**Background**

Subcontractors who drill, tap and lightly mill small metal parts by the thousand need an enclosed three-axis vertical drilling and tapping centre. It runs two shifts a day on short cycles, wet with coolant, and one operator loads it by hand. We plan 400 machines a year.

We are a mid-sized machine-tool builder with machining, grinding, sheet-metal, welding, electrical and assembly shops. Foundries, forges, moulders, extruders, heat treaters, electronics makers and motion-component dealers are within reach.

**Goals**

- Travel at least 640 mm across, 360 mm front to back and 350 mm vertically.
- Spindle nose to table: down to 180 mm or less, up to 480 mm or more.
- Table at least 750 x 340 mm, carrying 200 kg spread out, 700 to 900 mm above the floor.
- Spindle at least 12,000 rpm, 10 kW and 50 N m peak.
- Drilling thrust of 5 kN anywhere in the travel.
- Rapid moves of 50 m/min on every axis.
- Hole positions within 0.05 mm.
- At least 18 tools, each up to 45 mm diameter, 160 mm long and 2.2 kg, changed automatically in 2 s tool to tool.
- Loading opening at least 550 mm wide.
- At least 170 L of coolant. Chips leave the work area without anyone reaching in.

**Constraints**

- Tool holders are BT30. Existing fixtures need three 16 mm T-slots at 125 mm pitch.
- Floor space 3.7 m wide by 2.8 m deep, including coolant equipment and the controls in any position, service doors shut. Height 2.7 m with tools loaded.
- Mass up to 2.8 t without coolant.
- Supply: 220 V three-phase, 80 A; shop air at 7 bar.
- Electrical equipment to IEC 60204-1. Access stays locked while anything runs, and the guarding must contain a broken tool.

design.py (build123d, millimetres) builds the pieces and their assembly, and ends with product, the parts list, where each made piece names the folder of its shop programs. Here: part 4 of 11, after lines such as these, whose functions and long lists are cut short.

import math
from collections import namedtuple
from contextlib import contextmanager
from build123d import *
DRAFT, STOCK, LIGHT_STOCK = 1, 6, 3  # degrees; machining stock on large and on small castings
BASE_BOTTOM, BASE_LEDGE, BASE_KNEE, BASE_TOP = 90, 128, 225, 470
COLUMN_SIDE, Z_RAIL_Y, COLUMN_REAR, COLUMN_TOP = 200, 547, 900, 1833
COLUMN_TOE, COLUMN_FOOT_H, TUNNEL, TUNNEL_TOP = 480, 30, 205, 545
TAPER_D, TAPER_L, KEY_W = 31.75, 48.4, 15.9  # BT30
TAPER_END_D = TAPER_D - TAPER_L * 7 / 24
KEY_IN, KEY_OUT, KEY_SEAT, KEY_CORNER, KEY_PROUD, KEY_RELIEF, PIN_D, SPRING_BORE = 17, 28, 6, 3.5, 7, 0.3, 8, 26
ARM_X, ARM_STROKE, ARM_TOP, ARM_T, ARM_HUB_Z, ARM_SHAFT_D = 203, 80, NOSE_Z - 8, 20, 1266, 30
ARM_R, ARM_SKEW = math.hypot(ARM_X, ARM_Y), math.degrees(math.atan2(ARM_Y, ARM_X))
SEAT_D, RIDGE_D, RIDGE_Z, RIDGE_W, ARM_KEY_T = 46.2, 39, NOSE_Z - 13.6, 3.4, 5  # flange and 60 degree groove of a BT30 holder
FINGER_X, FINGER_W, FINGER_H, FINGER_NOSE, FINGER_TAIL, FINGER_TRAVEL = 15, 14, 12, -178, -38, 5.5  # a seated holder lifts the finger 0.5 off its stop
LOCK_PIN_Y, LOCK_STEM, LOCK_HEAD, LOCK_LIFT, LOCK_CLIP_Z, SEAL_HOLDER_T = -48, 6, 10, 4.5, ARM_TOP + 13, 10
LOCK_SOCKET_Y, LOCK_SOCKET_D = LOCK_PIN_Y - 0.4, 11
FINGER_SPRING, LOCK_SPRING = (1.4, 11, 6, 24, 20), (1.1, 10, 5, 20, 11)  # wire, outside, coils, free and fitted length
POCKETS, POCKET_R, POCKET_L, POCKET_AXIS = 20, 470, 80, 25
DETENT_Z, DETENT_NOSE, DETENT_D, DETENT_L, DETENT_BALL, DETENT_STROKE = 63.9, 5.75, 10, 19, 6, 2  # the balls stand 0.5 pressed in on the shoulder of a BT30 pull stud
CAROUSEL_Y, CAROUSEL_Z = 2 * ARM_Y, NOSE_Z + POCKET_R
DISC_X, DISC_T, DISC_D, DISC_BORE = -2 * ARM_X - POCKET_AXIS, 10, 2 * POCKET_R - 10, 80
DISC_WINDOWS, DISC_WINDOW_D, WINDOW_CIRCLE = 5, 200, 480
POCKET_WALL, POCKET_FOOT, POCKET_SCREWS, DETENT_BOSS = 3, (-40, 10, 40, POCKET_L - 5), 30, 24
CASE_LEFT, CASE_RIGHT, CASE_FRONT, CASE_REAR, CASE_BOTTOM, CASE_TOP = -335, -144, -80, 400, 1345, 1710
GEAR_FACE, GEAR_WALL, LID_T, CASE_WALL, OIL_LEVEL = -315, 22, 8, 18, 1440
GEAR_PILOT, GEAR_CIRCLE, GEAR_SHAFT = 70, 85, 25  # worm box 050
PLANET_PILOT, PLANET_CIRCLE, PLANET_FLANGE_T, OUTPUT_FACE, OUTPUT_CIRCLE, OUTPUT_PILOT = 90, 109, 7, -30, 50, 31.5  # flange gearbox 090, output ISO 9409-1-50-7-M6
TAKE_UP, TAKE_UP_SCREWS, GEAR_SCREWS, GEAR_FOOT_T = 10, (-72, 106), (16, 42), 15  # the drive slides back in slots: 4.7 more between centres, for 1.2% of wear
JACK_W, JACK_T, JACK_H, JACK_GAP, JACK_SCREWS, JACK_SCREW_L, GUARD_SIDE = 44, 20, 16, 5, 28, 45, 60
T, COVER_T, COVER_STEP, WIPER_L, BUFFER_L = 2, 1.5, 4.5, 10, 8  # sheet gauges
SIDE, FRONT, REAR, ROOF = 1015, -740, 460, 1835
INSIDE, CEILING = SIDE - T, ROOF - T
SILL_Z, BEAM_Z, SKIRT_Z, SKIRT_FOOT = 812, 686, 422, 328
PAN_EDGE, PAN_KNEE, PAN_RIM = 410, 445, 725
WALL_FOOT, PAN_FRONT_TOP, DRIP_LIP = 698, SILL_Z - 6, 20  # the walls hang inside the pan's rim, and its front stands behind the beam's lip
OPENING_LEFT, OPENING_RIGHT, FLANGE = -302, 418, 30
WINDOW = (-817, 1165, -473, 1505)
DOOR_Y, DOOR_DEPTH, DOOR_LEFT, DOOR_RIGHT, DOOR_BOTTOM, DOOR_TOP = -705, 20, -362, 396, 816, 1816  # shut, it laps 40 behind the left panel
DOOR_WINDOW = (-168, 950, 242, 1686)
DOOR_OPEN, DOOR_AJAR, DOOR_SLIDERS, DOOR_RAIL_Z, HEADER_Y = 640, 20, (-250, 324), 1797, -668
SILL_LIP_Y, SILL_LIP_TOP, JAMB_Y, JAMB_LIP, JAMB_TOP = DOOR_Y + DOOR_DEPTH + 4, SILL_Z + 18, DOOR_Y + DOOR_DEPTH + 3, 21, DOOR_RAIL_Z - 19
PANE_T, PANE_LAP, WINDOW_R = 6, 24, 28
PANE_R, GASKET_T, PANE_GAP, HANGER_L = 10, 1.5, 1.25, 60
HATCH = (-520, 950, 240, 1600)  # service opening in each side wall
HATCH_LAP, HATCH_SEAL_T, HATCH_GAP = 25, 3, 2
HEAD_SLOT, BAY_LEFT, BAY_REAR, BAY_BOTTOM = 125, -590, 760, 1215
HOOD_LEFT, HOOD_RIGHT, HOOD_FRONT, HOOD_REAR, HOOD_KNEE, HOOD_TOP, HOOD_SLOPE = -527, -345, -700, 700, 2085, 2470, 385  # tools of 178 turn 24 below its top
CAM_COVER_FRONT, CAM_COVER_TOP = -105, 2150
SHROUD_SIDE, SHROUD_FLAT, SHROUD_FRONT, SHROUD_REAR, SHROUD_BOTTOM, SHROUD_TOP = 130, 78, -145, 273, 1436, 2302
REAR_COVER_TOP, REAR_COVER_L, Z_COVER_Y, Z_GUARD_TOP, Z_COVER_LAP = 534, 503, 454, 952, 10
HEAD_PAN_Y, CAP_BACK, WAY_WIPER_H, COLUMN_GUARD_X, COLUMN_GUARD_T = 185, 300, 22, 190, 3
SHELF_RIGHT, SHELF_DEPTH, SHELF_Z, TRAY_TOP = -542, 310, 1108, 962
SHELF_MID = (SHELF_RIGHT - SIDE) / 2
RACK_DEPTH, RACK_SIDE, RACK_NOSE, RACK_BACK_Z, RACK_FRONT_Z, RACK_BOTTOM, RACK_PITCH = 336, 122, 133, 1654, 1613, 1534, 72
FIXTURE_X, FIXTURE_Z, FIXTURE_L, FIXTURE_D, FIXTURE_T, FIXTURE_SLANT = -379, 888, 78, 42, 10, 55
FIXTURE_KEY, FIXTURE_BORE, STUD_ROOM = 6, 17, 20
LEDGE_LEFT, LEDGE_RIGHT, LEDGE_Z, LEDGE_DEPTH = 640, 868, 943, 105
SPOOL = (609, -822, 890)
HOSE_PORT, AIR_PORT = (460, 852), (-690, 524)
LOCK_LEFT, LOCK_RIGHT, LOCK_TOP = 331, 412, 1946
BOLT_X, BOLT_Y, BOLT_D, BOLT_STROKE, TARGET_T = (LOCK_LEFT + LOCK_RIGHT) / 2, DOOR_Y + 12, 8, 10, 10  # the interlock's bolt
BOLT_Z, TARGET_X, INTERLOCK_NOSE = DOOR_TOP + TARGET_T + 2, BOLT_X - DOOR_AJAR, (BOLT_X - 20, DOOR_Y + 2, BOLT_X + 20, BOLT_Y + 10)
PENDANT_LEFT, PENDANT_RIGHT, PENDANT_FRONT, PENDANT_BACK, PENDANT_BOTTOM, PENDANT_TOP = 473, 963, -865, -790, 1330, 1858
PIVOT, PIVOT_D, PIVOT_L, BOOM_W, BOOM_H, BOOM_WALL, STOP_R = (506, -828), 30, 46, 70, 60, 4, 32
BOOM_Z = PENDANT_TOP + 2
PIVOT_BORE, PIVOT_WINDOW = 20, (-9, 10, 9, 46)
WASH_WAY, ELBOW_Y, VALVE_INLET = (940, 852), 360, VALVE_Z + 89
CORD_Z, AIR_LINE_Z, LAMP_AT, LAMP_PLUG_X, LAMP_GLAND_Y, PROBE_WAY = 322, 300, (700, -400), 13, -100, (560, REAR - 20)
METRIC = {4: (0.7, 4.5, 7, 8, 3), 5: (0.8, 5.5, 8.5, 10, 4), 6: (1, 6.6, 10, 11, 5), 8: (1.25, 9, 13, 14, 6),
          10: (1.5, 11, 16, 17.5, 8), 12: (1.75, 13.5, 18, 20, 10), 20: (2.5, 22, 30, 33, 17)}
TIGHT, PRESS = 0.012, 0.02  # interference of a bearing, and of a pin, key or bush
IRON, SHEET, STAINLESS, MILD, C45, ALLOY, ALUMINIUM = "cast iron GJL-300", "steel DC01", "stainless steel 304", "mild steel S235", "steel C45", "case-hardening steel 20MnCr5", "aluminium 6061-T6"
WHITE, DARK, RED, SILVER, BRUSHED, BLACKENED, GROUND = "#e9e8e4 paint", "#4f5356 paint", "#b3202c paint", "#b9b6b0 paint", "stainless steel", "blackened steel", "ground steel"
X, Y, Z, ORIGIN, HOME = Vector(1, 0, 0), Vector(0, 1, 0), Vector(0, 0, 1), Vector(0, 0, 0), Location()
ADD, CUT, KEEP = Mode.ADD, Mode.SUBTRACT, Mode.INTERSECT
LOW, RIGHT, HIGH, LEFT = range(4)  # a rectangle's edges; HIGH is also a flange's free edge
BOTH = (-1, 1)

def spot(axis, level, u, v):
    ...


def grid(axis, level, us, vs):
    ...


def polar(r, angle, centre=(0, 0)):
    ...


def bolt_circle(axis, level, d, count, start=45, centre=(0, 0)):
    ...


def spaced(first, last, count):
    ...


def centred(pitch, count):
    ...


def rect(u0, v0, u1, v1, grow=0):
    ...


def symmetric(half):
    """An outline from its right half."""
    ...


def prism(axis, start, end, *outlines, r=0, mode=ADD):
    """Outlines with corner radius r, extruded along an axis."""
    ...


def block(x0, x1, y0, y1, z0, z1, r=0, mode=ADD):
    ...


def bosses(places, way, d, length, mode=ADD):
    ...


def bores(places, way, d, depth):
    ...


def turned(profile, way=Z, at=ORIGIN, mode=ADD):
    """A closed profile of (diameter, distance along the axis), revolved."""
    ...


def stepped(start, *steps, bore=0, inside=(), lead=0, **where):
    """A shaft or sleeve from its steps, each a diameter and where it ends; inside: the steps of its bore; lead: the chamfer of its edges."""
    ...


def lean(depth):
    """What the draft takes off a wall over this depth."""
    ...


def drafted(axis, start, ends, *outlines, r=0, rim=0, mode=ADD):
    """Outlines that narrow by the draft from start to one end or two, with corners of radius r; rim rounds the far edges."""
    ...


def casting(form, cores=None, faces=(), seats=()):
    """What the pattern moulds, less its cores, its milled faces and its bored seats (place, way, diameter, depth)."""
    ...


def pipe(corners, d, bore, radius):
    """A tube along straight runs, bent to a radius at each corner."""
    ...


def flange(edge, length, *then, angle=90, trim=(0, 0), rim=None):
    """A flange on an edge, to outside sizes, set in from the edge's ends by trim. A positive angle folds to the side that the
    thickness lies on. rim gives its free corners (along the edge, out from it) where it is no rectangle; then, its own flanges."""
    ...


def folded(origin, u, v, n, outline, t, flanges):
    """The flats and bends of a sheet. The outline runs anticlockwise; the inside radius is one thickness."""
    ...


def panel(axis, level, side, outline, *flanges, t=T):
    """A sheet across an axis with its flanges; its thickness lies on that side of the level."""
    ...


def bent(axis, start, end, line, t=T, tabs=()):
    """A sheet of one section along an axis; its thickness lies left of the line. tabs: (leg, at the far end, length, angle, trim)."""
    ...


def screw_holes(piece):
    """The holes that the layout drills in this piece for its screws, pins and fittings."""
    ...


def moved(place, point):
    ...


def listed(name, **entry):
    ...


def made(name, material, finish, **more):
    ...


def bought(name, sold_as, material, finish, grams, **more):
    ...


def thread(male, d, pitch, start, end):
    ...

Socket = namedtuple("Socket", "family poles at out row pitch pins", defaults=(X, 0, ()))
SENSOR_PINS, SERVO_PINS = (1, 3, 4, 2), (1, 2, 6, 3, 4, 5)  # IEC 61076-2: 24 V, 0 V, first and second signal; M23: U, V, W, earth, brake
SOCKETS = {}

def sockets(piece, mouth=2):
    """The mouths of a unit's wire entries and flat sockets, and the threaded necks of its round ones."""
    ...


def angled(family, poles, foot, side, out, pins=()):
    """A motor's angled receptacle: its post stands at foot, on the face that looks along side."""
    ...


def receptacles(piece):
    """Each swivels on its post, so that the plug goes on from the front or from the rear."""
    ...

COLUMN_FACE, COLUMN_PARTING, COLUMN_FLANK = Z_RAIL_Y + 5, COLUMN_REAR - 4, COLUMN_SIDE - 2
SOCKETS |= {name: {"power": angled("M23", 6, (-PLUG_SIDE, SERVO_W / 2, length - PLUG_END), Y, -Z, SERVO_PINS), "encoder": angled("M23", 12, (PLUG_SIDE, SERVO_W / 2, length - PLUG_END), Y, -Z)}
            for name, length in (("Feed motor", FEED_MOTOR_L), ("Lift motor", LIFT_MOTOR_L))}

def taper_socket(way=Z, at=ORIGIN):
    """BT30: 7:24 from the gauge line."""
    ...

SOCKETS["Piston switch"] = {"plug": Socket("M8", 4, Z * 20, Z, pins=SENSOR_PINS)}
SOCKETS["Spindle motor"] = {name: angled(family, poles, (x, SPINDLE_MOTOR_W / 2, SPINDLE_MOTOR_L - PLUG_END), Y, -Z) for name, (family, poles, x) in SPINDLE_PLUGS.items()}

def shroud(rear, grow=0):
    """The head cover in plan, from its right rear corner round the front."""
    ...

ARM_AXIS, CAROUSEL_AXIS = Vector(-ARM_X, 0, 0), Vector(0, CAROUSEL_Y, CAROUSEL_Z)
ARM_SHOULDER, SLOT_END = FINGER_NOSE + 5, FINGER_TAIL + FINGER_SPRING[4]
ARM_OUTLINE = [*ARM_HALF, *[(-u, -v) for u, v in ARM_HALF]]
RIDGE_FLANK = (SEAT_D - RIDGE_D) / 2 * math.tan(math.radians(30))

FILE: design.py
@made("Changer arm", "alloy steel 42CrMo4", BLACKENED)
def make_changer_arm():
    low, crest = ARM_TOP - ARM_T, RIDGE_W / 2
    seat = [(SEAT_D, low), (SEAT_D, RIDGE_Z - crest - RIDGE_FLANK), (RIDGE_D, RIDGE_Z - crest), (RIDGE_D, RIDGE_Z + crest), (SEAT_D, RIDGE_Z + crest + RIDGE_FLANK), (SEAT_D, ARM_TOP)]
    with BuildPart() as arm:
        prism("z", low, ARM_TOP, ARM_OUTLINE, r=4)
        for s in BOTH:  # seats for the flange of a BT30 holder, with a ridge for its groove
            turned([(0, low), *seat, (0, ARM_TOP)], at=(0, -s * ARM_R, 0), mode=CUT)
            prism("x", 0, s * 30, [(u - s * ARM_R, z) for u, z in symmetric([(d / 2, z) for d, z in seat])], mode=CUT)
            block(0, -s * 50, -s * ARM_R - KEY_W / 2, -s * ARM_R + KEY_W / 2, ARM_TOP - ARM_KEY_T, ARM_TOP, mode=CUT)
            block(s * (FINGER_X - FINGER_W / 2), s * (FINGER_X + FINGER_W / 2), -s * ARM_R, s * SLOT_END, ARM_TOP - FINGER_H, ARM_TOP, r=1.5, mode=CUT)
            bores([(s * FINGER_X, s * LOCK_PIN_Y, ARM_TOP)], -Z, LOCK_HEAD, ARM_T)
        bores([(0, 0, low)], Z, ARM_SHAFT_D, ARM_T)
        screw_holes("Changer arm")
    return arm.part


@made("Arm finger", "alloy steel 42CrMo4", BLACKENED)
def make_arm_finger():  # snaps past the middle of the holder's flange
    floor, wide = ARM_TOP - FINGER_H + 0.05, FINGER_W - 0.1
    with BuildPart() as finger:
        block(FINGER_X - wide / 2, FINGER_X + wide / 2, FINGER_NOSE, FINGER_TAIL, floor, ARM_TOP - 0.05)
        bosses([(FINGER_X, FINGER_NOSE, floor)], Z, wide, FINGER_H - 0.1)
        with BuildSketch(Plane((FINGER_X, LOCK_PIN_Y - FINGER_TRAVEL / 2, floor))):
            SlotCenterToCenter(FINGER_TRAVEL, LOCK_STEM + 0.1, rotation=90)
        extrude(amount=FINGER_H, mode=CUT)
        bores([(FINGER_X, LOCK_SOCKET_Y, floor)], Z, LOCK_SOCKET_D, LOCK_LIFT - 0.5)  # the lock pin's head rises into it
    return finger.part


@made("Lock pin", "alloy steel 42CrMo4", BLACKENED)
def make_lock_pin():  # raised, its head still fills the arm's bore and keys the finger to it
    floor = ARM_TOP - FINGER_H
    with BuildPart() as pin:
        stepped(ARM_TOP - ARM_T - LOCK_LIFT, (LOCK_HEAD - 0.05, floor - 0.5), (LOCK_STEM, LOCK_CLIP_Z - 0.1), (5, LOCK_CLIP_Z + 0.7), (LOCK_STEM, CASE_BOTTOM - SEAL_HOLDER_T), lead=0.4)  # groove for DIN 6799 5
    return pin.part


@made("Finger spring", "spring steel", "steel")
def make_finger_spring():
    return coil_spring(*FINGER_SPRING)


@made("Lock spring", "spring steel", "steel")
def make_lock_spring():
    return coil_spring(*LOCK_SPRING)


def coil_spring(wire, outside, coils, free, fitted):
    with BuildPart() as spring:
        stepped(0, (outside, fitted), bore=outside - 2 * wire)
    return spring.part


@listed("Lock clip", bought="DIN6799 5")
def make_lock_clip():
    with BuildPart() as clip:
        stepped(0, (11, 0.7), bore=5)
        block(0, 6, -2.05, 2.05, 0, 0.7, mode=CUT)
    return clip.part


@made("Finger cover", STAINLESS, BRUSHED)
def make_finger_cover():
    with BuildPart() as cover:
        block(-8, FINGER_X + 12, ARM_SHOULDER + 2, SLOT_END + 1, ARM_TOP, ARM_TOP + T, r=3)
        bores([(FINGER_X, LOCK_PIN_Y, ARM_TOP)], Z, LOCK_STEM + 0.3, T)
        screw_holes("Finger cover")
    return cover.part


@made("Arm key", C45, BLACKENED)
def make_arm_key():  # enters a drive slot of the BT30 holder
    with BuildPart() as key:
        block(-41, -KEY_IN, -ARM_R - KEY_W / 2, -ARM_R + KEY_W / 2, ARM_TOP - ARM_KEY_T, ARM_TOP, r=2)
        screw_holes("Arm key")
    return key.part


GEAR_FOOT, GEAR_SHOULDER = CASE_TOP - CAROUSEL_Z, -62
GEAR_TOES = (TAKE_UP_SCREWS[0] - TAKE_UP - 12, TAKE_UP_SCREWS[1] + 12)
TAKE_UP_SLOTS = grid("z", GEAR_FOOT, GEAR_SCREWS, [y - TAKE_UP / 2 for y in TAKE_UP_SCREWS])


def gear_bracket_form(slots=()):
    front, rear = GEAR_TOES if slots else (-70, 70)
    with BuildPart() as form:
        drafted("z", GEAR_FOOT - LIGHT_STOCK, 60, rect(-GEAR_WALL, front, 55, rear), r=4, rim=3)
        drafted("z", 60, GEAR_FOOT + GEAR_FOOT_T, rect(2, front - 20, 90, rear + 20), r=8, rim=4, mode=CUT)
        if slots:  # the wall slopes down to the longer foot
            prism("x", -GEAR_WALL, 55, *[[(s * 50, 61), (toe, GEAR_SHOULDER + 10), (toe, 61)] for s, toe in zip(BOTH, GEAR_TOES)], mode=CUT)
    return form.part


@made("Gear bracket", IRON, DARK)
@made("Carousel bracket", IRON, DARK)
def make_gear_bracket(name, pilot, slots=()):
    with BuildPart() as bracket:
        casting(gear_bracket_form(slots))
        block(-30, 60, -130, 130, GEAR_FOOT - 10, GEAR_FOOT, mode=CUT)
        block(0, 20, -130, 130, GEAR_SHOULDER, 70, mode=CUT)
        bores([ORIGIN], -X, pilot, 25)  # worm box 050 drive, or flange gearbox 090
        for at in slots:
            with BuildSketch(Plane(at)):
                SlotCenterToCenter(TAKE_UP, METRIC[8][1], rotation=90)
            extrude(amount=GEAR_FOOT_T, mode=CUT)
        screw_holes(name)
    return bracket.part


@made("Jack block", C45, BLACKENED)
def make_jack_block():  # its screw pushes the gear bracket back to tension the chain
    with BuildPart() as jack:
        block(-JACK_W / 2, JACK_W / 2, -JACK_T, 0, 0, JACK_H)
        screw_holes("Jack block")
    return jack.part


CAM_SERVO = "worm gearbox 050 with AC servo motor 0.75 kW, ratio 40, 70 N m, output shaft 25, absolute encoder, brake"
CAROUSEL_SERVO = "right-angle planetary gearbox 090 with output flange, ratio 70, 140 N m, 4 arcmin, tilting moment 235 N m, with AC servo motor 0.75 kW, absolute encoder, brake"
SOCKETS |= {name: {"power": angled("M17", 7, power, side, out, (1, 2, 3, 7, 4, 5)), "encoder": angled("M17", 8, encoder, side, out)}
            for name, power, encoder, side, out in (("Cam motor", (84, 32, 100), (84, 32, 132), X, Y), ("Carousel motor", (74, 40, 200), (106, 40, 200), Y, -Z))}


@bought("Cam motor", CAM_SERVO, "aluminium and steel", "black paint", 6400)
def make_cam_motor():
    with BuildPart() as case:
        prism("x", 0, 87, rect(-60, -60, 84, 60), r=14)
        bosses([ORIGIN], -X, GEAR_PILOT - 0.04, 3)
        stepped(60, (70, 84), at=(44, 50, 0))
        block(4, 84, 10, 90, 84, 234, r=8)
        receptacles("Cam motor")
        stepped(-3, (GEAR_SHAFT + 0.2, 10), (60.2, 76), way=X, mode=CUT)
        screw_holes("Cam motor")
    return case.part


@bought("Cam motor shaft", CAM_SERVO, C45, "steel", 1600)
def make_cam_motor_shaft():
    with BuildPart() as shaft:
        stepped(-70, (GEAR_SHAFT, 10.1), (60, 75.9), way=X)
        block(-67, -30, -4, 4, GEAR_SHAFT / 2 - 4, GEAR_SHAFT / 2 + 3)  # keyed shaft 25
    return shaft.part


@bought("Carousel motor", CAROUSEL_SERVO, "aluminium and steel", "black paint", 8600)
def make_carousel_motor():
    with BuildPart() as case:
        stepped(OUTPUT_FACE + 7, (84, -10), (PLANET_PILOT - 0.04, 0), (118, PLANET_FLANGE_T), (94, 50), way=X)
        block(50, 130, -40, 40, -40, 234, r=8)  # bevel stage and motor
        receptacles("Carousel motor")
        stepped(OUTPUT_FACE, (63.2, -15), (76.2, 30), way=X, mode=CUT)
        screw_holes("Carousel motor")
    return case.part


@bought("Carousel motor shaft", CAROUSEL_SERVO, C45, "steel", 1800)
def make_carousel_motor_shaft():
    with BuildPart() as carrier:
        stepped(OUTPUT_FACE, (63, -14.9), (76, 29.9), way=X)
        bores([X * OUTPUT_FACE], X, OUTPUT_PILOT, 6)
        screw_holes("Carousel motor shaft")
    return carrier.part


HUB_SEAT, HUB_FLOOR_T, HUB_BORE = GEAR_FACE + OUTPUT_FACE, 14, 63


@made("Carousel hub", C45, BLACKENED)
def make_carousel_hub():
    with BuildPart() as hub:
        stepped(DISC_X - DISC_T, (DISC_BORE - 0.1, DISC_X), (138, DISC_X + 14), (78, HUB_SEAT), (OUTPUT_PILOT - 0.03, HUB_SEAT + 4), lead=1, way=X, at=CAROUSEL_AXIS,
                inside=[(HUB_BORE, HUB_SEAT - HUB_FLOOR_T), (0, HUB_SEAT + 4)])  # ISO 9409-1-50-7-M6
        screw_holes("Carousel hub")
    return hub.part


@made("Carousel disc", ALUMINIUM, "aluminium")
def make_carousel_disc():
    with BuildPart() as plate:
        stepped(DISC_X - DISC_T, (DISC_D, DISC_X), bore=DISC_BORE, way=X, at=CAROUSEL_AXIS)
        bores(bolt_circle("x", DISC_X, WINDOW_CIRCLE, DISC_WINDOWS, 90, (CAROUSEL_Y, CAROUSEL_Z)), -X, DISC_WINDOW_D, DISC_T)
        screw_holes("Carousel disc")
    return plate.part


POCKET_SOCKET = [(TAPER_D, 0), (TAPER_END_D, TAPER_L), (17.2, TAPER_L + 6), (12, TAPER_L + 9), (11.5, POCKET_L)]  # BT30, and room for the pull stud


@made("Tool pocket", "PA6-GF30", "black plastic", threads=[thread(False, DETENT_D, 1.5, (0, s * DETENT_BOSS, DETENT_Z), (0, s * 6, DETENT_Z)) for s in BOTH])
def make_tool_pocket():
    wall, (_, low, side, high) = 2 * POCKET_WALL, POCKET_FOOT
    with BuildPart() as pocket:
        turned([(0, 0), (44, 0), (44, POCKET_WALL), (TAPER_D + wall - 1, POCKET_WALL + 0.5), *[(d + wall, z + 1) for d, z in POCKET_SOCKET[1:-1]], (11.5 + wall, POCKET_L), (0, POCKET_L)])
        with BuildPart():
            prism("x", -POCKET_AXIS, 4 - POCKET_AXIS, rect(*POCKET_FOOT), r=8)
            prism("x", -POCKET_AXIS, 0, symmetric([(0, low), (side, low + lean(side)), (side, high - lean(side)), (0, high)]), mode=KEEP)
            prism("z", 0, POCKET_L, [(-POCKET_AXIS, -side), *[(POCKET_WALL - POCKET_AXIS + lean(POCKET_SCREWS - 6) - lean(y), y) for y in (-side, 0, side)], (-POCKET_AXIS, side)], mode=KEEP)
        drafted("y", 0, (-1.25, 1.25), rect(1 - POCKET_AXIS, 14, 0, POCKET_L - 7))
        for z, reach in ((14, 13), (28, 11), (TAPER_L + 2, 9), (POCKET_L - 7, 7)):  # ribs
            drafted("y", 0, (-reach, reach), rect(1 - POCKET_AXIS, z - 1.3, 0, z + 1.3))
        for s in BOTH:
            turned([(0, 0), (DETENT_D + wall + 0.8, 0), (DETENT_D + wall, DETENT_BOSS), (0, DETENT_BOSS)], Y * s, Z * DETENT_Z)
            lug = [tuple(Vector(p).rotate(Axis.Z, -ARM_SKEW))[:2] for p in rect(-7.5, s * KEY_IN, 7.5, s * (KEY_IN + POCKET_WALL))]
            drafted("z", 0, -6, lug, r=1)  # enters a drive slot of the holder, square to the arm
        turned([(0, 0), *POCKET_SOCKET, (0, POCKET_L)], mode=CUT)
        bores([(0, -DETENT_BOSS, DETENT_Z)], Y, DETENT_D, 2 * DETENT_BOSS)  # M10
        screw_holes("Tool pocket")
    return pocket.part


@bought("Pocket detent", "heavy ball spring plunger M10 x 19, ball 6, stroke 2, 57 to 104 N, self-locking nylon patch", "steel", BLACKENED, 8,
        threads=[thread(True, DETENT_D, 1.5, (0, 0, 0), (0, 0, DETENT_L))])
def make_pocket_detent():  # a pair holds 190 N; a tool of 2.5 kg pulls with 61 N at 50 rpm
    with BuildPart() as plunger:
        stepped(0, (DETENT_D, DETENT_L))
        with Locations((0, 0, DETENT_BALL / 2 - DETENT_STROKE)):
            Sphere(DETENT_BALL / 2)
        prism("z", DETENT_L - 3, DETENT_L, hexagon(5), mode=CUT)
    return plunger.part


# ======== Enclosure

PAN_LINE = [(PAN_EDGE, BASE_TOP), (PAN_KNEE, BASE_TOP), (SIDE + T, BEAM_Z + T), (SIDE + T, PAN_RIM)]
PAN_MID = (FRONT + 2 * T + REAR) / 2
CORNER = (5, 5)  # gap at the corners of a folded tray


@made("Pan side", SHEET, WHITE)
def make_pan_side():
    with BuildPart() as pan:
        bent("y", PAN_MID - REAR, REAR - PAN_MID, PAN_LINE)
        screw_holes("Pan side")
    return pan.part


@made("Pan front", SHEET, WHITE)
def make_pan_front():
    inset, side = PAN_KNEE - PAN_EDGE + 0.5, INSIDE - CORNER[0]
    with BuildPart() as plate:
        panel("y", FRONT + T, 1, symmetric([*PAN_LINE[1:], (side, PAN_RIM), (side, PAN_FRONT_TOP)]), flange(9, 108, trim=(inset, inset)))
        screw_holes("Pan front")
    return plate.part


@made("Pan rear", SHEET, WHITE)
def make_pan_rear():
    with BuildPart() as plate:
        panel("y", -T / 2, 1, [(TUNNEL, BASE_TOP), *PAN_LINE[1:], (TUNNEL, PAN_RIM)])
        screw_holes("Pan rear")
    return plate.part


@made("Skirt", SHEET, WHITE)
def make_skirt():
    with BuildPart() as skirt:
        panel("y", FRONT, 1, [(SKIRT_FOOT, SKIRT_Z), (SIDE, BEAM_Z - 5), (SIDE, BEAM_Z - 2), (-SIDE, BEAM_Z - 2), (-SIDE, BEAM_Z - 5),
                              (-706, 564), (-724, 514), (-690, 498), (-655, 545), (-SKIRT_FOOT, SKIRT_Z)])  # with the ear for the air coupler
        bores([(0, FRONT, 480)], Y, 26, T)
        bores([spot("y", FRONT, *AIR_PORT)], Y, 16.5, T)
        screw_holes("Skirt")
    return skirt.part


@made("Front beam", SHEET, WHITE)
def make_front_beam():
    clear = PAN_RIM - BEAM_Z + 4
    with BuildPart() as beam:
        panel("y", FRONT, 1, rect(-INSIDE, BEAM_Z, INSIDE, SILL_Z), flange(HIGH, 60, flange(HIGH, DRIP_LIP), trim=CORNER),
              flange(RIGHT, FLANGE, trim=(clear, 5)), flange(LEFT, FLANGE, trim=(5, clear)))
        screw_holes("Front beam")
    return beam.part


@made("Sill", STAINLESS, BRUSHED)
def make_sill():
    with BuildPart() as sill:
        bent("x", OPENING_LEFT + 1, OPENING_RIGHT - 1, [(FRONT - 1, SILL_Z - 40), (FRONT - 1, SILL_Z), (SILL_LIP_Y, SILL_Z), (SILL_LIP_Y, SILL_LIP_TOP)])
        screw_holes("Sill")
    return sill.part


@made("Front panel left", SHEET, WHITE)
def make_front_panel_left():
    with BuildPart() as sheet:
        panel("y", FRONT, 1, rect(-INSIDE, SILL_Z, OPENING_LEFT, CEILING), *[flange(e, FLANGE, trim=CORNER) for e in range(4)])
        prism("y", FRONT, FRONT + T, rect(*WINDOW), r=WINDOW_R, mode=CUT)
        screw_holes("Front panel left")
    return sheet.part


@made("Front panel right", SHEET, WHITE)
def make_front_panel_right():
    jamb = flange(HIGH, JAMB_LIP, angle=-90, trim=(SILL_LIP_TOP - SILL_Z, CEILING - JAMB_TOP - CORNER[0]))  # laps behind the shut door
    with BuildPart() as sheet:
        panel("y", FRONT, 1, rect(OPENING_RIGHT, SILL_Z, INSIDE, CEILING), *[flange(e, FLANGE, trim=CORNER) for e in (LOW, RIGHT, HIGH)], flange(LEFT, JAMB_Y - FRONT, jamb, trim=CORNER))
        bores([spot("y", FRONT, *HOSE_PORT)], Y, 16.5, T)
        screw_holes("Front panel right")
    return sheet.part


def side_wall(name, s):
    notch = [(FRONT, PAN_RIM + 1), (FRONT + 3 * T, PAN_RIM + 1), (FRONT + 3 * T, WALL_FOOT)]  # over the pan's front
    with BuildPart() as wall:
        panel("x", s * SIDE, -s, [*notch, (REAR, WALL_FOOT), (REAR, CEILING), (FRONT, CEILING)], flange(4, FLANGE, trim=(35, 110)))
        prism("x", s * SIDE, s * INSIDE, rect(*HATCH), r=WINDOW_R, mode=CUT)
        screw_holes(name)
    return wall.part


@made("Side wall left", SHEET, WHITE)
def make_side_wall_left():
    return side_wall("Side wall left", -1)


@made("Side wall right", SHEET, WHITE)
def make_side_wall_right():
    return side_wall("Side wall right", 1)


@made("Side hatch", SHEET, WHITE)
def make_side_hatch():
    with BuildPart() as hatch:
        prism("x", -T / 2, T / 2, rect(*HATCH, HATCH_LAP), r=WINDOW_R)
        screw_holes("Side hatch")
    return hatch.part


@bought("Hatch seal", "self-adhesive closed-cell NBR foam tape 25 x 3, 2.9 m", "foam NBR", "black rubber", 35)
def make_hatch_seal():
    with BuildPart() as seal:
        for lap, mode in ((HATCH_LAP, ADD), (0, CUT)):
            prism("x", -HATCH_SEAL_T / 2, HATCH_SEAL_T / 2, rect(*HATCH, lap), r=WINDOW_R, mode=mode)
        screw_holes("Hatch seal")
    return seal.part


REAR_FOOT = [(HEAD_SLOT, REAR_COVER_TOP + 4), (TUNNEL, REAR_COVER_TOP + 4), (TUNNEL, BASE_TOP + 4), (PAN_KNEE, BASE_TOP + 4), (INSIDE - 24, BEAM_Z - 3), (INSIDE, PAN_RIM + 10)]


@made("Rear wall right", SHEET, WHITE)
def make_rear_wall_right():
    with BuildPart() as wall:
        panel("y", REAR, -1, [*REAR_FOOT, (INSIDE, CEILING - T), (HEAD_SLOT, CEILING - T)], flange(5, FLANGE, trim=CORNER), flange(6, FLANGE, angle=-90, trim=CORNER))
        bores([spot("y", REAR, *WASH_WAY)], -Y, 20, T)
        screw_holes("Rear wall right")
    return wall.part


@made("Rear wall left", SHEET, WHITE)
def make_rear_wall_left():
    bay = [(-HEAD_SLOT, CEILING), (-190, CEILING), (-190, BAY_BOTTOM + T), (BAY_LEFT + T, BAY_BOTTOM + T), (BAY_LEFT + T, CEILING - T)]
    with BuildPart() as wall:
        panel("y", REAR, -1, [*bay, (-INSIDE, CEILING - T), *[(-x, z) for x, z in REAR_FOOT[::-1]]], flange(4, FLANGE, angle=-90, trim=(40, 5)), flange(5, FLANGE, trim=CORNER))
        screw_holes("Rear wall left")
    return wall.part


def column_guard(name, s):
    """Closes the gap between rear wall and column, beside the Z slide."""
    foot, top, face = REAR_COVER_TOP + WAY_WIPER_H + 2, CEILING - 8, COLUMN_FACE - 3
    with BuildPart() as guard:
        panel("x", s * COLUMN_GUARD_X, -s, [(REAR, foot), (face - 37, foot), (face, foot + 45), (face, top), (REAR, top)], flange(4, COLUMN_GUARD_X - SHROUD_SIDE - 10), t=COLUMN_GUARD_T)
        screw_holes(name)
    return guard.part


@made("Column guard right", SHEET, WHITE)
def make_column_guard_right():
    return column_guard("Column guard right", 1)


@made("Column guard left", SHEET, WHITE)
def make_column_guard_left():
    return column_guard("Column guard left", -1)


@made("Carousel bay", SHEET, WHITE)
def make_carousel_bay():
    depth, foot = BAY_REAR - REAR - T, flange(HIGH, 25, angle=-90)
    with BuildPart() as bay:
        panel("y", BAY_REAR, -1, rect(BAY_LEFT, BAY_BOTTOM, -COLUMN_SIDE - 1, CEILING), flange(LOW, depth, foot, trim=(5, 0)), flange(LEFT, depth, foot, trim=CORNER), flange(HIGH, FLANGE, trim=(5, 0)))
        screw_holes("Carousel bay")
    return bay.part


def interlock_notch():
    """Where the interlock's nose reaches down to the door, behind its red cover."""
    x0, _, x1, y1 = INTERLOCK_NOSE
    prism("z", DOOR_TOP, ROOF, rect(x0, DOOR_Y - 5, x1, y1, 1), r=2, mode=CUT)


@made("Header", SHEET, WHITE)
def make_header():
    with BuildPart() as header:
        panel("y", HEADER_Y + 3, -1, rect(3 - INSIDE, DOOR_RAIL_Z - 15, INSIDE - 3, CEILING), flange(HIGH, 34, trim=CORNER),
              flange(RIGHT, FLANGE, angle=-90, trim=(0, 9)), flange(LEFT, FLANGE, angle=-90, trim=(9, 0)), t=3)
        interlock_notch()
        screw_holes("Header")
    return header.part


@made("Roof left", SHEET, WHITE)
def make_roof_left():
    eave, slot = REAR + FLANGE, HOOD_RIGHT - T
    with BuildPart() as roof:
        panel("z", ROOF, -1, [(-SIDE, FRONT), (OPENING_LEFT, FRONT), (OPENING_LEFT, CAM_COVER_FRONT - 2), (slot, CAM_COVER_FRONT - 2), (slot, HEADER_Y + 4), (HOOD_LEFT + T, HEADER_Y + 4),
                              (HOOD_LEFT + T, HOOD_REAR - 10), (slot, HOOD_REAR - 10), (slot, REAR), (-COLUMN_SIDE - 1, REAR), (-COLUMN_SIDE - 1, BAY_REAR), (BAY_LEFT, BAY_REAR), (BAY_LEFT, eave), (-SIDE, eave)])
        screw_holes("Roof left")
    return roof.part


@made("Roof middle", SHEET, WHITE)
def make_roof_middle():
    eave, left = REAR + FLANGE, OPENING_LEFT + 1
    with BuildPart() as roof:
        panel("z", ROOF, -1, [(left, DOOR_Y), (OPENING_RIGHT - 1, DOOR_Y), (OPENING_RIGHT - 1, eave), *shroud(eave, 4)[:4], (-SHROUD_SIDE + 6, CAM_COVER_FRONT - 2), (left, CAM_COVER_FRONT - 2)],
              flange(0, ROOF - DOOR_TOP - 2))
        interlock_notch()
        screw_holes("Roof middle")
    return roof.part


@made("Roof right", SHEET, WHITE)
def make_roof_right():
    with BuildPart() as roof:
        panel("z", ROOF, -1, rect(OPENING_RIGHT, FRONT, SIDE, REAR + FLANGE))
        bores([(*PROBE_WAY, ROOF)], -Z, 20, T)
        screw_holes("Roof right")
    return roof.part


@made("Splash lip", SHEET, WHITE)
def make_splash_lip():
    side, low = SHROUD_FLAT + 6, CEILING - 36
    with BuildPart() as lip:
        bent("x", -side, side, [(SHROUD_FRONT - 5, low), (SHROUD_FRONT - 5, CEILING), (SHROUD_FRONT - 35, CEILING)])
        prism("y", SHROUD_FRONT - 10, SHROUD_FRONT, *[[(s * side, low), (s * side, low + 8), (s * (side - 8), low)] for s in BOTH], mode=CUT)
        screw_holes("Splash lip")
    return lip.part


HOOD_LINE = [(HOOD_FRONT, ROOF), (HOOD_REAR, ROOF), (HOOD_REAR, HOOD_KNEE), (HOOD_REAR - HOOD_SLOPE, HOOD_TOP), (HOOD_FRONT + HOOD_SLOPE, HOOD_TOP), (HOOD_FRONT, HOOD_KNEE)]


@made("Carousel hood", SHEET, DARK)
def make_carousel_hood():  # closed above, out of reach of the turning tools
    wide, lip = HOOD_RIGHT - HOOD_LEFT - T, flange(HIGH, 24, trim=(10, 10))
    with BuildPart() as hood:
        panel("x", HOOD_LEFT, 1, [(y, max(z, ROOF + T)) for y, z in HOOD_LINE], flange(0, 25, angle=-90, trim=CORNER), *[flange(e, wide, lip, trim=(2, 2)) for e in range(1, 6)])
        screw_holes("Carousel hood")
    return hood.part


@made("Hood side", SHEET, DARK)
def make_hood_side():
    notch = [(CAM_COVER_FRONT - 3, ROOF), (CAM_COVER_FRONT - 3, ROOF + 50), (REAR, ROOF + 50), (REAR, ROOF)]
    with BuildPart() as side:
        panel("x", HOOD_RIGHT - T, 1, [HOOD_LINE[0], *notch, *HOOD_LINE[1:]], flange(0, 40, trim=(40, 4)))
        screw_holes("Hood side")
    return side.part


@made("Carousel guard", SHEET, DARK)
def make_carousel_guard():
    with BuildPart() as guard:
        panel("x", HOOD_RIGHT - T, 1, rect(HEADER_Y + 8, CASE_BOTTOM, CAM_COVER_FRONT - 1, CEILING), flange(HIGH, 44), flange(LOW, 14))
        screw_holes("Carousel guard")
    return guard.part

@made("Cam cover", SHEET, DARK)
def make_cam_cover():
    depth = REAR - CAM_COVER_FRONT - 22
    with BuildPart() as cover:
        panel("y", CAM_COVER_FRONT, 1, rect(HOOD_RIGHT, CASE_BOTTOM - 5, CASE_RIGHT + T, CAM_COVER_TOP), flange(RIGHT, depth, trim=(0, 5)),
              flange(HIGH, depth, flange(RIGHT, FLANGE, trim=(50, 6)), flange(HIGH, CAM_COVER_TOP - ROOF - 2, trim=(0, 6)), trim=(5, 0)))
        prism("y", REAR - 30, REAR, rect(-236, ROOF - 20, -194, ROOF + 95), r=8, mode=CUT)  # for the motors' cables
        screw_holes("Cam cover")
    return cover.part


# ======== Door and windows


@made("Door", SHEET, DARK)
def make_door():
    with BuildPart() as door:
        panel("y", DOOR_Y, 1, rect(DOOR_LEFT, DOOR_BOTTOM, DOOR_RIGHT, DOOR_TOP), *[flange(e, DOOR_DEPTH, trim=CORNER) for e in range(4)])
        prism("y", DOOR_Y, DOOR_Y + T, rect(*DOOR_WINDOW), r=WINDOW_R, mode=CUT)
        screw_holes("Door")
    return door.part


@made("Door hanger", MILD, DARK)
def make_door_hanger():
    side = DOOR_DEPTH - T
    with BuildPart() as hanger:
        block(-HANGER_L / 2, HANGER_L / 2, 0, side, -side / 2, side / 2)
        screw_holes("Door hanger")
    return hanger.part


@made("Door keeper", SHEET, DARK)
def make_door_keeper():  # hooks behind the sill's lip: it holds the door's foot against a blow from inside, and sheds coolant inward
    skin, hook = DOOR_Y + T, SILL_LIP_Y + 1.5
    with BuildPart() as keeper:
        bent("x", DOOR_LEFT + 6, DOOR_RIGHT - JAMB_LIP - 4, [(skin, SILL_LIP_TOP + 29), (skin, SILL_LIP_TOP + 12), (hook, SILL_LIP_TOP + 3), (hook, DOOR_BOTTOM)])
    return keeper.part


@bought("Door seal", "self-adhesive NBR foam angle 20 x 20 x 3, 940 long", "foam NBR", "black rubber", 21)
def make_door_seal():
    with BuildPart() as seal:
        prism("z", JAMB_TOP - 940, JAMB_TOP, [(OPENING_RIGHT - x, JAMB_Y - y) for x, y in ((T, 0), (20, 0), (20, 3), (3, 3), (3, 20), (0, 20), (0, T))])
    return seal.part


@bought("Door wiper", "self-adhesive NBR wiper strip 2 x 20, 990 long", "rubber NBR", "black rubber", 50)
@bought("Door guide", "self-adhesive UHMW-PE wear tape 1.5 x 12, 700 long", "PE", "black plastic", 12)
@bought("Head wiper", "self-adhesive NBR foam strip 10 x 30, 385 long", "foam NBR", "black rubber", 22)
@bought("Z cover wiper", "self-adhesive felt strip 4 x 12, 480 long", "felt", "grey felt", 8)
def make_strip(*size):
    with BuildPart() as strip:
        Box(*size)
    return strip.part


def glazing(name, window, y, t, hollow):
    with BuildPart() as sheet:
        prism("y", y, y + t, rect(*window, PANE_LAP), r=PANE_R)
        if hollow:
            prism("y", y, y + t, rect(*window), r=WINDOW_R, mode=CUT)
        screw_holes(name)
    return sheet.part


@made("Door pane gasket", "rubber NBR", "black rubber")
def make_door_pane_gasket():
    return glazing("Door pane gasket", DOOR_WINDOW, DOOR_Y + T, GASKET_T, True)


@made("Front pane gasket", "rubber NBR", "black rubber")
def make_front_pane_gasket():
    return glazing("Front pane gasket", WINDOW, FRONT + T, GASKET_T, True)


@made("Door pane", "PC", "smoke grey clear")
def make_door_pane():
    return glazing("Door pane", DOOR_WINDOW, DOOR_Y + T + PANE_GAP, PANE_T, False)


@made("Door pane frame", SHEET, DARK)
def make_door_pane_frame():
    return glazing("Door pane frame", DOOR_WINDOW, DOOR_Y + T + PANE_GAP + PANE_T, T, True)


@made("Front pane", "PC", "smoke grey clear")
def make_front_pane():
    return glazing("Front pane", WINDOW, FRONT + T + PANE_GAP, PANE_T, False)


@made("Front pane frame", SHEET, DARK)
def make_front_pane_frame():
    return glazing("Front pane frame", WINDOW, FRONT + T + PANE_GAP + PANE_T, T, True)


@bought("Door handle", "stainless bow handle 25 x 295, tapped M8", STAINLESS, "chrome", 620)
@bought("Flap handle", "stainless bow handle 8 x 96, tapped M4", STAINLESS, "chrome", 55)
def make_bow_handle(name, d, span, reach):
    with BuildPart() as handle:
        pipe([(-span / 2, 0, 0), (-span / 2, 0, reach), (span / 2, 0, reach), (span / 2, 0, 0)], d, 0, 1.4 * d)
        screw_holes(name)
    return handle.part


DOOR_GUIDE, SLIDER_L = "roller guide rail 28 with two three-roller sliders, 1375 long", 80


@bought("Door rail", DOOR_GUIDE, "steel", "zinc steel", 1500)
def make_door_rail():
    with BuildPart() as rail:
        block(-960, OPENING_RIGHT - 3, -14, 0, -14, 14)
        prism("x", -960, OPENING_RIGHT, rect(-11.1, -11.1, -3.9, 11.1), rect(-14, -7.5, -11, 7.5), mode=CUT)
        screw_holes("Door rail")
    return rail.part


@bought("Door slider", DOOR_GUIDE, "steel", "zinc steel", 130)
def make_door_slider():
    with BuildPart() as slider:
        block(-SLIDER_L / 2, SLIDER_L / 2, -11, -4, -11, 11)
        block(-SLIDER_L / 2, SLIDER_L / 2, DOOR_Y + DOOR_DEPTH - HEADER_Y, -11, -7, 7)
        screw_holes("Door slider")
    return slider.part


@bought("Door buffer", "end stop with buffer for roller guide rail 28", "PA6", "black plastic", 8)
def make_door_buffer():
    with BuildPart() as buffer:
        block(-10, 10, -11, -3.9, -11, 11)
        screw_holes("Door buffer")
    return buffer.part


@made("Interlock cover", SHEET, RED)
def make_interlock_cover():
    with BuildPart() as cover:
        panel("y", DOOR_Y - 4, 1, rect(LOCK_LEFT, DOOR_TOP + 3, LOCK_RIGHT, LOCK_TOP), flange(HIGH, 46, trim=CORNER), flange(RIGHT, 46, trim=(18, 5)), flange(LEFT, 46, trim=(5, 18)))
        prism("y", DOOR_Y - 4, DOOR_Y, rect(BOLT_X - 24, 1856, BOLT_X + 24, 1918), r=12, mode=CUT)
        screw_holes("Interlock cover")
    return cover.part


GUARD_LOCK = "coded safety door switch with solenoid locking bolt 8 x 10, holds 1300 N, 24 V"
SOCKETS["Door interlock"] = {name: Socket(family, 4, (LOCK_RIGHT - 12, DOOR_Y + 40, LOCK_TOP - drop), Y, pins=SENSOR_PINS) for name, family, drop in (("door", "M12", 18), ("lock", "M8", 50))}


@bought("Door interlock", GUARD_LOCK, "PA6-GF30", "#8e1a24 plastic", 400)
def make_door_interlock():
    with BuildPart() as switch:
        block(LOCK_LEFT + T, LOCK_RIGHT - T, DOOR_Y + 2, DOOR_Y + 40, ROOF, LOCK_TOP - 8)
        block(LOCK_LEFT + T, LOCK_RIGHT - T, DOOR_Y + 2, DOOR_Y + 66, ROOF, ROOF + 4)
        prism("z", BOLT_Z, ROOF, rect(*INTERLOCK_NOSE), r=2)  # reads the target and guides the bolt
        bosses(grid("y", DOOR_Y + 2, (BOLT_X - 12, BOLT_X + 12), (1870, 1904)), -Y, 8, 2)
        stepped(0, (BOLT_D + 0.1, 40 - BOLT_STROKE), (14.1, 60), at=(BOLT_X, BOLT_Y, BOLT_Z), mode=CUT)
        sockets("Door interlock")
        screw_holes("Door interlock")
    return switch.part


@bought("Interlock bolt", GUARD_LOCK, STAINLESS, "steel", 40)
def make_interlock_bolt():
    with BuildPart() as bolt:
        stepped(0, (BOLT_D, 40), (14, 60), lead=0.8, at=(BOLT_X, BOLT_Y, BOLT_Z))
    return bolt.part


@bought("Interlock target", "coded actuator with bolt eye 10 for safety door switch", STAINLESS, "steel", 60)
def make_interlock_target():
    with BuildPart() as target:
        block(TARGET_X - 30, TARGET_X + 30, BOLT_Y - 8, BOLT_Y + 8, DOOR_TOP, DOOR_TOP + TARGET_T, r=3)
        bores([(TARGET_X, BOLT_Y, DOOR_TOP)], Z, BOLT_D + 2, TARGET_T)
        screw_holes("Interlock target")
    return target.part


SOCKETS["Work lamp"] = {"plug": Socket("M12", 4, (LAMP_PLUG_X, 180, -18), Y, pins=SENSOR_PINS)}


@bought("Work lamp", "LED machine lamp 24 V 12 W, 360 long, IP67, M12 plug", "aluminium", "white plastic", 520)
def make_work_lamp():
    with BuildPart() as lamp:
        block(-25, 25, -200, 200, -4, 0)
        prism("y", -180, 180, symmetric([(14, -34), (25, -20), (25, -4)]))
        sockets("Work lamp")
        screw_holes("Work lamp")
    return lamp.part


RECEIVER_GLAND, RECEIVER_MID, RECEIVER_REACH = spot("y", 0, *polar(1, -44)), -Y * 20, 58
SOCKETS["Probe receiver"] = {"lead": Socket("lead", 3, RECEIVER_MID + RECEIVER_GLAND * RECEIVER_REACH, RECEIVER_GLAND, Y)}


@bought("Probe receiver", "optical probe receiver 24 V on a bracket, with its cable and a conduit gland", "ABS", "black plastic", 400)
def make_probe_receiver():
    with BuildPart() as receiver:
        prism("y", -4, 0, [(-44, -20), (30, -64), (44, -50), (44, 50), (30, 64), (-44, 20)], r=6)
        stepped(4, (84, 40), (54, 46), way=-Y)
        stepped(0, (17, RECEIVER_REACH), way=RECEIVER_GLAND, at=RECEIVER_MID)
        screw_holes("Probe receiver")
    return receiver.part


@made("Cable plate", SHEET, WHITE)
def make_cable_plate():
    with BuildPart() as plate:
        prism("y", REAR - 2 * T, REAR - T, rect(468, CEILING - 92, 572, CEILING - 8), r=5)
        screw_holes("Cable plate")
    return plate.part


@bought("Cable clip", "P-clip 14, for M5", "steel", "zinc steel", 8)
def make_cable_clip():
    with BuildPart() as clip:
        block(-26, 0, -2, 0, -6, 6)
        stepped(-6, (17, 6), bore=14, at=(0, -9, 0))
        screw_holes("Cable clip")
    return clip.part


# ======== Furniture on the front


@made("Tool rack", SHEET, WHITE)
def make_tool_rack():
    half, fall = SHELF_RIGHT - SHELF_MID, RACK_BACK_Z - RACK_FRONT_Z
    run, tilt = math.hypot(RACK_DEPTH, fall), math.degrees(math.atan2(fall, RACK_DEPTH))
    origin, down = Vector(SHELF_MID, FRONT, RACK_BACK_Z), Vector(0, -RACK_DEPTH, -fall) / run
    under, cheek = X.cross(down), math.hypot(run - RACK_SIDE, half - RACK_NOSE)
    back, front = RACK_BACK_Z - RACK_BOTTOM, RACK_FRONT_Z - RACK_BOTTOM
    knee = back - fall * RACK_SIDE / run
    side_rim, cheek_rim = [(RACK_SIDE + 10, knee), (21, back)], [(cheek + 5, front), (13, knee)]  # they hang plumb, with level lower edges
    left = lambda rim, length: [(length - u, v) for u, v in rim[::-1]]
    with BuildPart() as rack:
        add(folded(origin, X, down, under, symmetric([(half, 0), (half, RACK_SIDE), (RACK_NOSE, run)]), T,
                   [flange(0, back, trim=(7, 2), rim=side_rim), flange(1, knee, angle=87, trim=(2, 3), rim=cheek_rim), flange(2, front, angle=90 - tilt, trim=(3, 3)),
                    flange(3, knee, angle=87, trim=(3, 2), rim=left(cheek_rim, cheek)), flange(4, back, trim=(2, 7), rim=left(side_rim, RACK_SIDE)),
                    flange(5, back - 10, angle=90 + tilt, trim=(56, 56))]))
        bores([origin + X * x + down * (55 + 75 * row) for row in range(4) for x in centred(RACK_PITCH, 6 - row)], under, 33, T)  # for BT30 holders
        screw_holes("Tool rack")
    return rack.part


@made("Shelf", STAINLESS, BRUSHED)
def make_shelf():
    drop, lip = SHELF_Z - TRAY_TOP - 1, 28
    with BuildPart() as shelf:
        panel("z", SHELF_Z, -1, rect(-SIDE, FRONT - SHELF_DEPTH, SHELF_RIGHT, FRONT), flange(LOW, lip, trim=CORNER),
              flange(RIGHT, drop, flange(3, 55), trim=CORNER, rim=[(SHELF_DEPTH - 5, 8), (SHELF_DEPTH, 8), (SHELF_DEPTH, drop), (SHELF_DEPTH - 90, drop), (5, lip)]),
              flange(LEFT, drop, flange(4, 55), trim=CORNER, rim=[(SHELF_DEPTH - 5, lip), (90, drop), (0, drop), (0, 8), (5, 8)]))
        screw_holes("Shelf")
    return shelf.part


@made("Tray", SHEET, WHITE)
def make_tray():
    rise, lip = TRAY_TOP - SILL_Z, 26
    with BuildPart() as tray:
        panel("z", SILL_Z, 1, rect(-SIDE, FRONT - SHELF_DEPTH, SHELF_RIGHT, FRONT), flange(LOW, lip, flange(HIGH, 14, trim=(40, 40)), trim=CORNER), flange(HIGH, rise, trim=CORNER),
              flange(RIGHT, rise, flange(3, 14, trim=(8, 2)), trim=CORNER, rim=[(SHELF_DEPTH - 5, rise), (SHELF_DEPTH - 90, rise), (5, lip)]),
              flange(LEFT, rise, flange(2, 14, trim=(2, 8)), trim=CORNER, rim=[(SHELF_DEPTH - 5, lip), (90, rise), (5, rise)]))
        screw_holes("Tray")
    return tray.part


@made("Key ledge", SHEET, WHITE)
def make_key_ledge():
    top = SILL_Z + 12
    with BuildPart() as ledge:
        bent("y", FRONT - 160, FRONT - 8, [(-SIDE - T, top + 32), (-SIDE - T, top), (-SIDE - 62, top), (-SIDE - 62, top - 36)])
        bores(grid("z", top, (-SIDE - 22, -SIDE - 42), spaced(FRONT - 140, FRONT - 28, 6)), -Z, 10, T)  # for hexagon keys
        screw_holes("Key ledge")
    return ledge.part


GUN_Y, GUN_X, GUN_Z = (FRONT - 180, FRONT - 110), -SIDE - 24, 1195


@made("Gun holster", STAINLESS, BRUSHED)
def make_gun_holster():
    with BuildPart() as holster:
        panel("x", -SIDE, -1, [(FRONT - 215, SHELF_Z - 50), (FRONT - 50, SHELF_Z - 50), (FRONT - 50, SHELF_Z + 10), (FRONT - 80, GUN_Z), (FRONT - 215, GUN_Z)], flange(3, 46, trim=(2, 0)))
        bores(grid("z", GUN_Z, (GUN_X,), GUN_Y), -Z, 18.5, T)
        screw_holes("Gun holster")
    return holster.part


def gun_grip():
    stepped(-45, (12, -25), (18, 0), (26, 70))
    prism("x", -5, 5, [(-10, 66), (-34, 50), (-46, 8), (-41, 6), (-29, 44), (-10, 56)])  # trigger


@bought("Blow gun", "air blow gun with bent nozzle, G1/4", "aluminium", "grey steel", 160)
def make_blow_gun():
    with BuildPart() as gun:
        gun_grip()
        pipe([(0, 0, 60), (0, 0, 100), (50, 25, 145)], 6, 0, 40)
    return gun.part


@bought("Wash gun", "coolant wash-down gun, G1/4", "zinc", "grey steel", 260)
def make_wash_gun():
    with BuildPart() as gun:
        gun_grip()
        stepped(-24, (20, 26), (12, 70), (22, 82), way=Vector(-3, 0, 1).normalized(), at=(0, 0, 74))
    return gun.part


FIXTURE_AT = Pos(FIXTURE_X, FRONT, FIXTURE_Z) * Rot(FIXTURE_SLANT, 0, 0) * Pos(0, 0, FIXTURE_L)
FIXTURE_FOOT = FIXTURE_T / math.sin(math.radians(FIXTURE_SLANT)) - FIXTURE_L


def fixture_socket(foot):
    stepped(foot, (FIXTURE_D, FIXTURE_KEY), inside=[(FIXTURE_BORE, 0), (2 * KEY_IN, FIXTURE_KEY)])  # drilled through for the pull stud
    taper_socket(-Z)


@made("Holder fixture", MILD, "black paint")
def make_holder_fixture():
    with BuildPart() as socket:
        fixture_socket(-FIXTURE_L - 10)
        split(bisect_by=Plane(Z * FIXTURE_FOOT, z_dir=Z.rotate(Axis.X, 90 - FIXTURE_SLANT)))
        prism("z", 0, FIXTURE_KEY, *[rect(s * KEY_W / 2, -FIXTURE_D, s * FIXTURE_D, FIXTURE_D) for s in BOTH], mode=CUT)  # two keys remain, for the BT30 drive slots
    return socket.part


@made("Fixture plate", MILD, "black paint")
def make_fixture_plate():
    with BuildPart() as plate:
        prism("y", FRONT - FIXTURE_T, FRONT, rect(FIXTURE_X - 27, FIXTURE_Z - 48, FIXTURE_X + 27, FIXTURE_Z + 48), r=8)
        bores([moved(FIXTURE_AT, Z * FIXTURE_FOOT)], Y, STUD_ROOM, FIXTURE_T)
        screw_holes("Fixture plate")
    return plate.part


@made("Wrench shelf", STAINLESS, BRUSHED)
def make_wrench_shelf():
    wide, nose = LEDGE_RIGHT - LEDGE_LEFT, FRONT - LEDGE_DEPTH
    slots = spaced(LEDGE_LEFT + 45, LEDGE_RIGHT - 25, 5)
    with BuildPart() as shelf:
        panel("z", LEDGE_Z, -1, rect(LEDGE_LEFT, nose, LEDGE_RIGHT, FRONT), flange(HIGH, 70, rim=[(wide, 14), (wide - 52, 70), (46, 70), (0, 14)]))
        prism("z", LEDGE_Z - T, LEDGE_Z, *[rect(x - 9, nose - 10, x + 9, nose + 30) for x in slots], r=8, mode=CUT)
        bores(grid("z", LEDGE_Z, slots, (FRONT - 35,)), -Z, 18, T)
        screw_holes("Wrench shelf")
    return shelf.part


HOOK_W, HOOK_T = 28, 3
HOOK_LINE = [(SPOOL[0] + x, z) for x, z in ((0, SPOOL[2] + 16), (0, 832), (13, 814), (33, 814), (46, 832), (46, LEDGE_Z - T))]


@made("Hose hook", STAINLESS, BRUSHED)
def make_hose_hook():
    with BuildPart() as hook:
        bent("y", SPOOL[1] - HOOK_W / 2, SPOOL[1] + HOOK_W / 2, HOOK_LINE, HOOK_T)
        screw_holes("Hose hook")
    return hook.part


@made("Hose spool", "acetal (POM)", "black plastic")
def make_hose_spool():
    with BuildPart() as spool:
        turned([(0, 0), (96, 0), (96, 5), (80, 12), (80, 26), (96, 33), (96, 38), (0, 38)], -X, SPOOL)
        screw_holes("Hose spool")
    return spool.part


@bought("Hose bulkhead", "bulkhead hose fitting M16 x 1.5", "brass", "nickel", 60, threads=[thread(True, 16, 1.5, (0, 0, 0), (0, 0, -16))])
def make_hose_bulkhead():
    with BuildPart() as fitting:
        stepped(-16, (16, 0), (26, 7), (14, 24), bore=7)
    return fitting.part


@bought("Air coupler", "bulkhead elbow M16 x 1.5 with quick coupler", "brass", "brass", 210, threads=[thread(True, 16, 1.5, (0, 0, 0), (0, 0, -16))])
def make_air_coupler():
    with BuildPart() as coupler:
        stepped(-16, (16, 0), (32, 6), (26, 34))
        stepped(0, (18, 40), (25, 72), (19, 92), (14, 110), way=X, at=(0, 0, 20))
        bores([(0, 0, -16)], Z, 8, 40)
        bores([(0, 0, 20)], X, 6, 110)
    return coupler.part


# ======== Pendant


@made("Pendant boom", MILD, WHITE)
def make_pendant_boom():
    section = (PIVOT[0] - BOOM_W / 2, BOOM_Z, PIVOT[0] + BOOM_W / 2, BOOM_Z + BOOM_H)
    with BuildPart() as boom:
        prism("y", PENDANT_FRONT + T, REAR + FLANGE, rect(*section), r=6)
        prism("y", PENDANT_FRONT + T, REAR + FLANGE, rect(*section, -BOOM_WALL), r=2, mode=CUT)
        bores([(*PIVOT, BOOM_Z)], Z, PIVOT_D, BOOM_H)
        bores([(*polar(STOP_R, -45, PIVOT), BOOM_Z)], Z, 6 - PRESS, BOOM_WALL)
        screw_holes("Pendant boom")
    return boom.part


@made("Boom cap", SHEET, WHITE)
def make_boom_cap():
    with BuildPart() as cap:
        prism("y", PENDANT_FRONT, PENDANT_FRONT + T, rect(PIVOT[0] - BOOM_W / 2, BOOM_Z, PIVOT[0] + BOOM_W / 2, BOOM_Z + BOOM_H), r=6)
    return cap.part


@made("Boom foot", MILD, WHITE)
def make_boom_foot():
    with BuildPart() as foot:
        block(-52, 52, -12.5, 12.5, ROOF, BOOM_Z)
        screw_holes("Boom foot")
    return foot.part


@made("Pendant pivot", MILD, WHITE, threads=[thread(True, PIVOT_D, 1.5, (0, 0, -8), (0, 0, -PIVOT_L))])
def make_pendant_pivot():  # welded into both walls of the boom; the cables come in from behind
    with BuildPart() as pivot:
        stepped(-PIVOT_L, (PIVOT_D, BOOM_H), lead=1, inside=[(PIVOT_BORE, PIVOT_WINDOW[3]), (0, BOOM_H)])
        prism("y", 0, PIVOT_D, rect(*PIVOT_WINDOW), r=6, mode=CUT)
    return pivot.part


@bought("Pivot bush", "flanged plastic bush 18 x 20 x 55", "PA6", "black plastic", 3)
@bought("Dropper bush", "push-in end bush for a tube of 26 bore", "PA6", "black plastic", 2)
def make_cable_bush(d, length, collar=3):  # keeps cables off a tube's edge
    with BuildPart() as bush:
        stepped(-2, (d + 2 * collar, 0), (d + 0.1, length), bore=d - 2, lead=0.3)
    return bush.part


@bought("Friction washer", "friction washer 30 x 50 x 2", "PA6", "black plastic", 3)
def make_friction_washer():
    with BuildPart() as washer:
        stepped(0, (50, 2), bore=30.2)
    return washer.part


def pivot_holes(top, depth):
    """The pivot's hole, and the arc that the stop pin runs in."""
    bores([(*PIVOT, top)], -Z, 30.2, depth)
    with BuildSketch(Plane.XY.offset(top), mode=Mode.PRIVATE) as arc:
        SlotArc(Edge.make_three_point_arc(*[polar(STOP_R, a, PIVOT) for a in (-45, 0, 45)]), 6.2)
    extrude(arc.sketch, amount=depth, dir=-Z, mode=CUT)
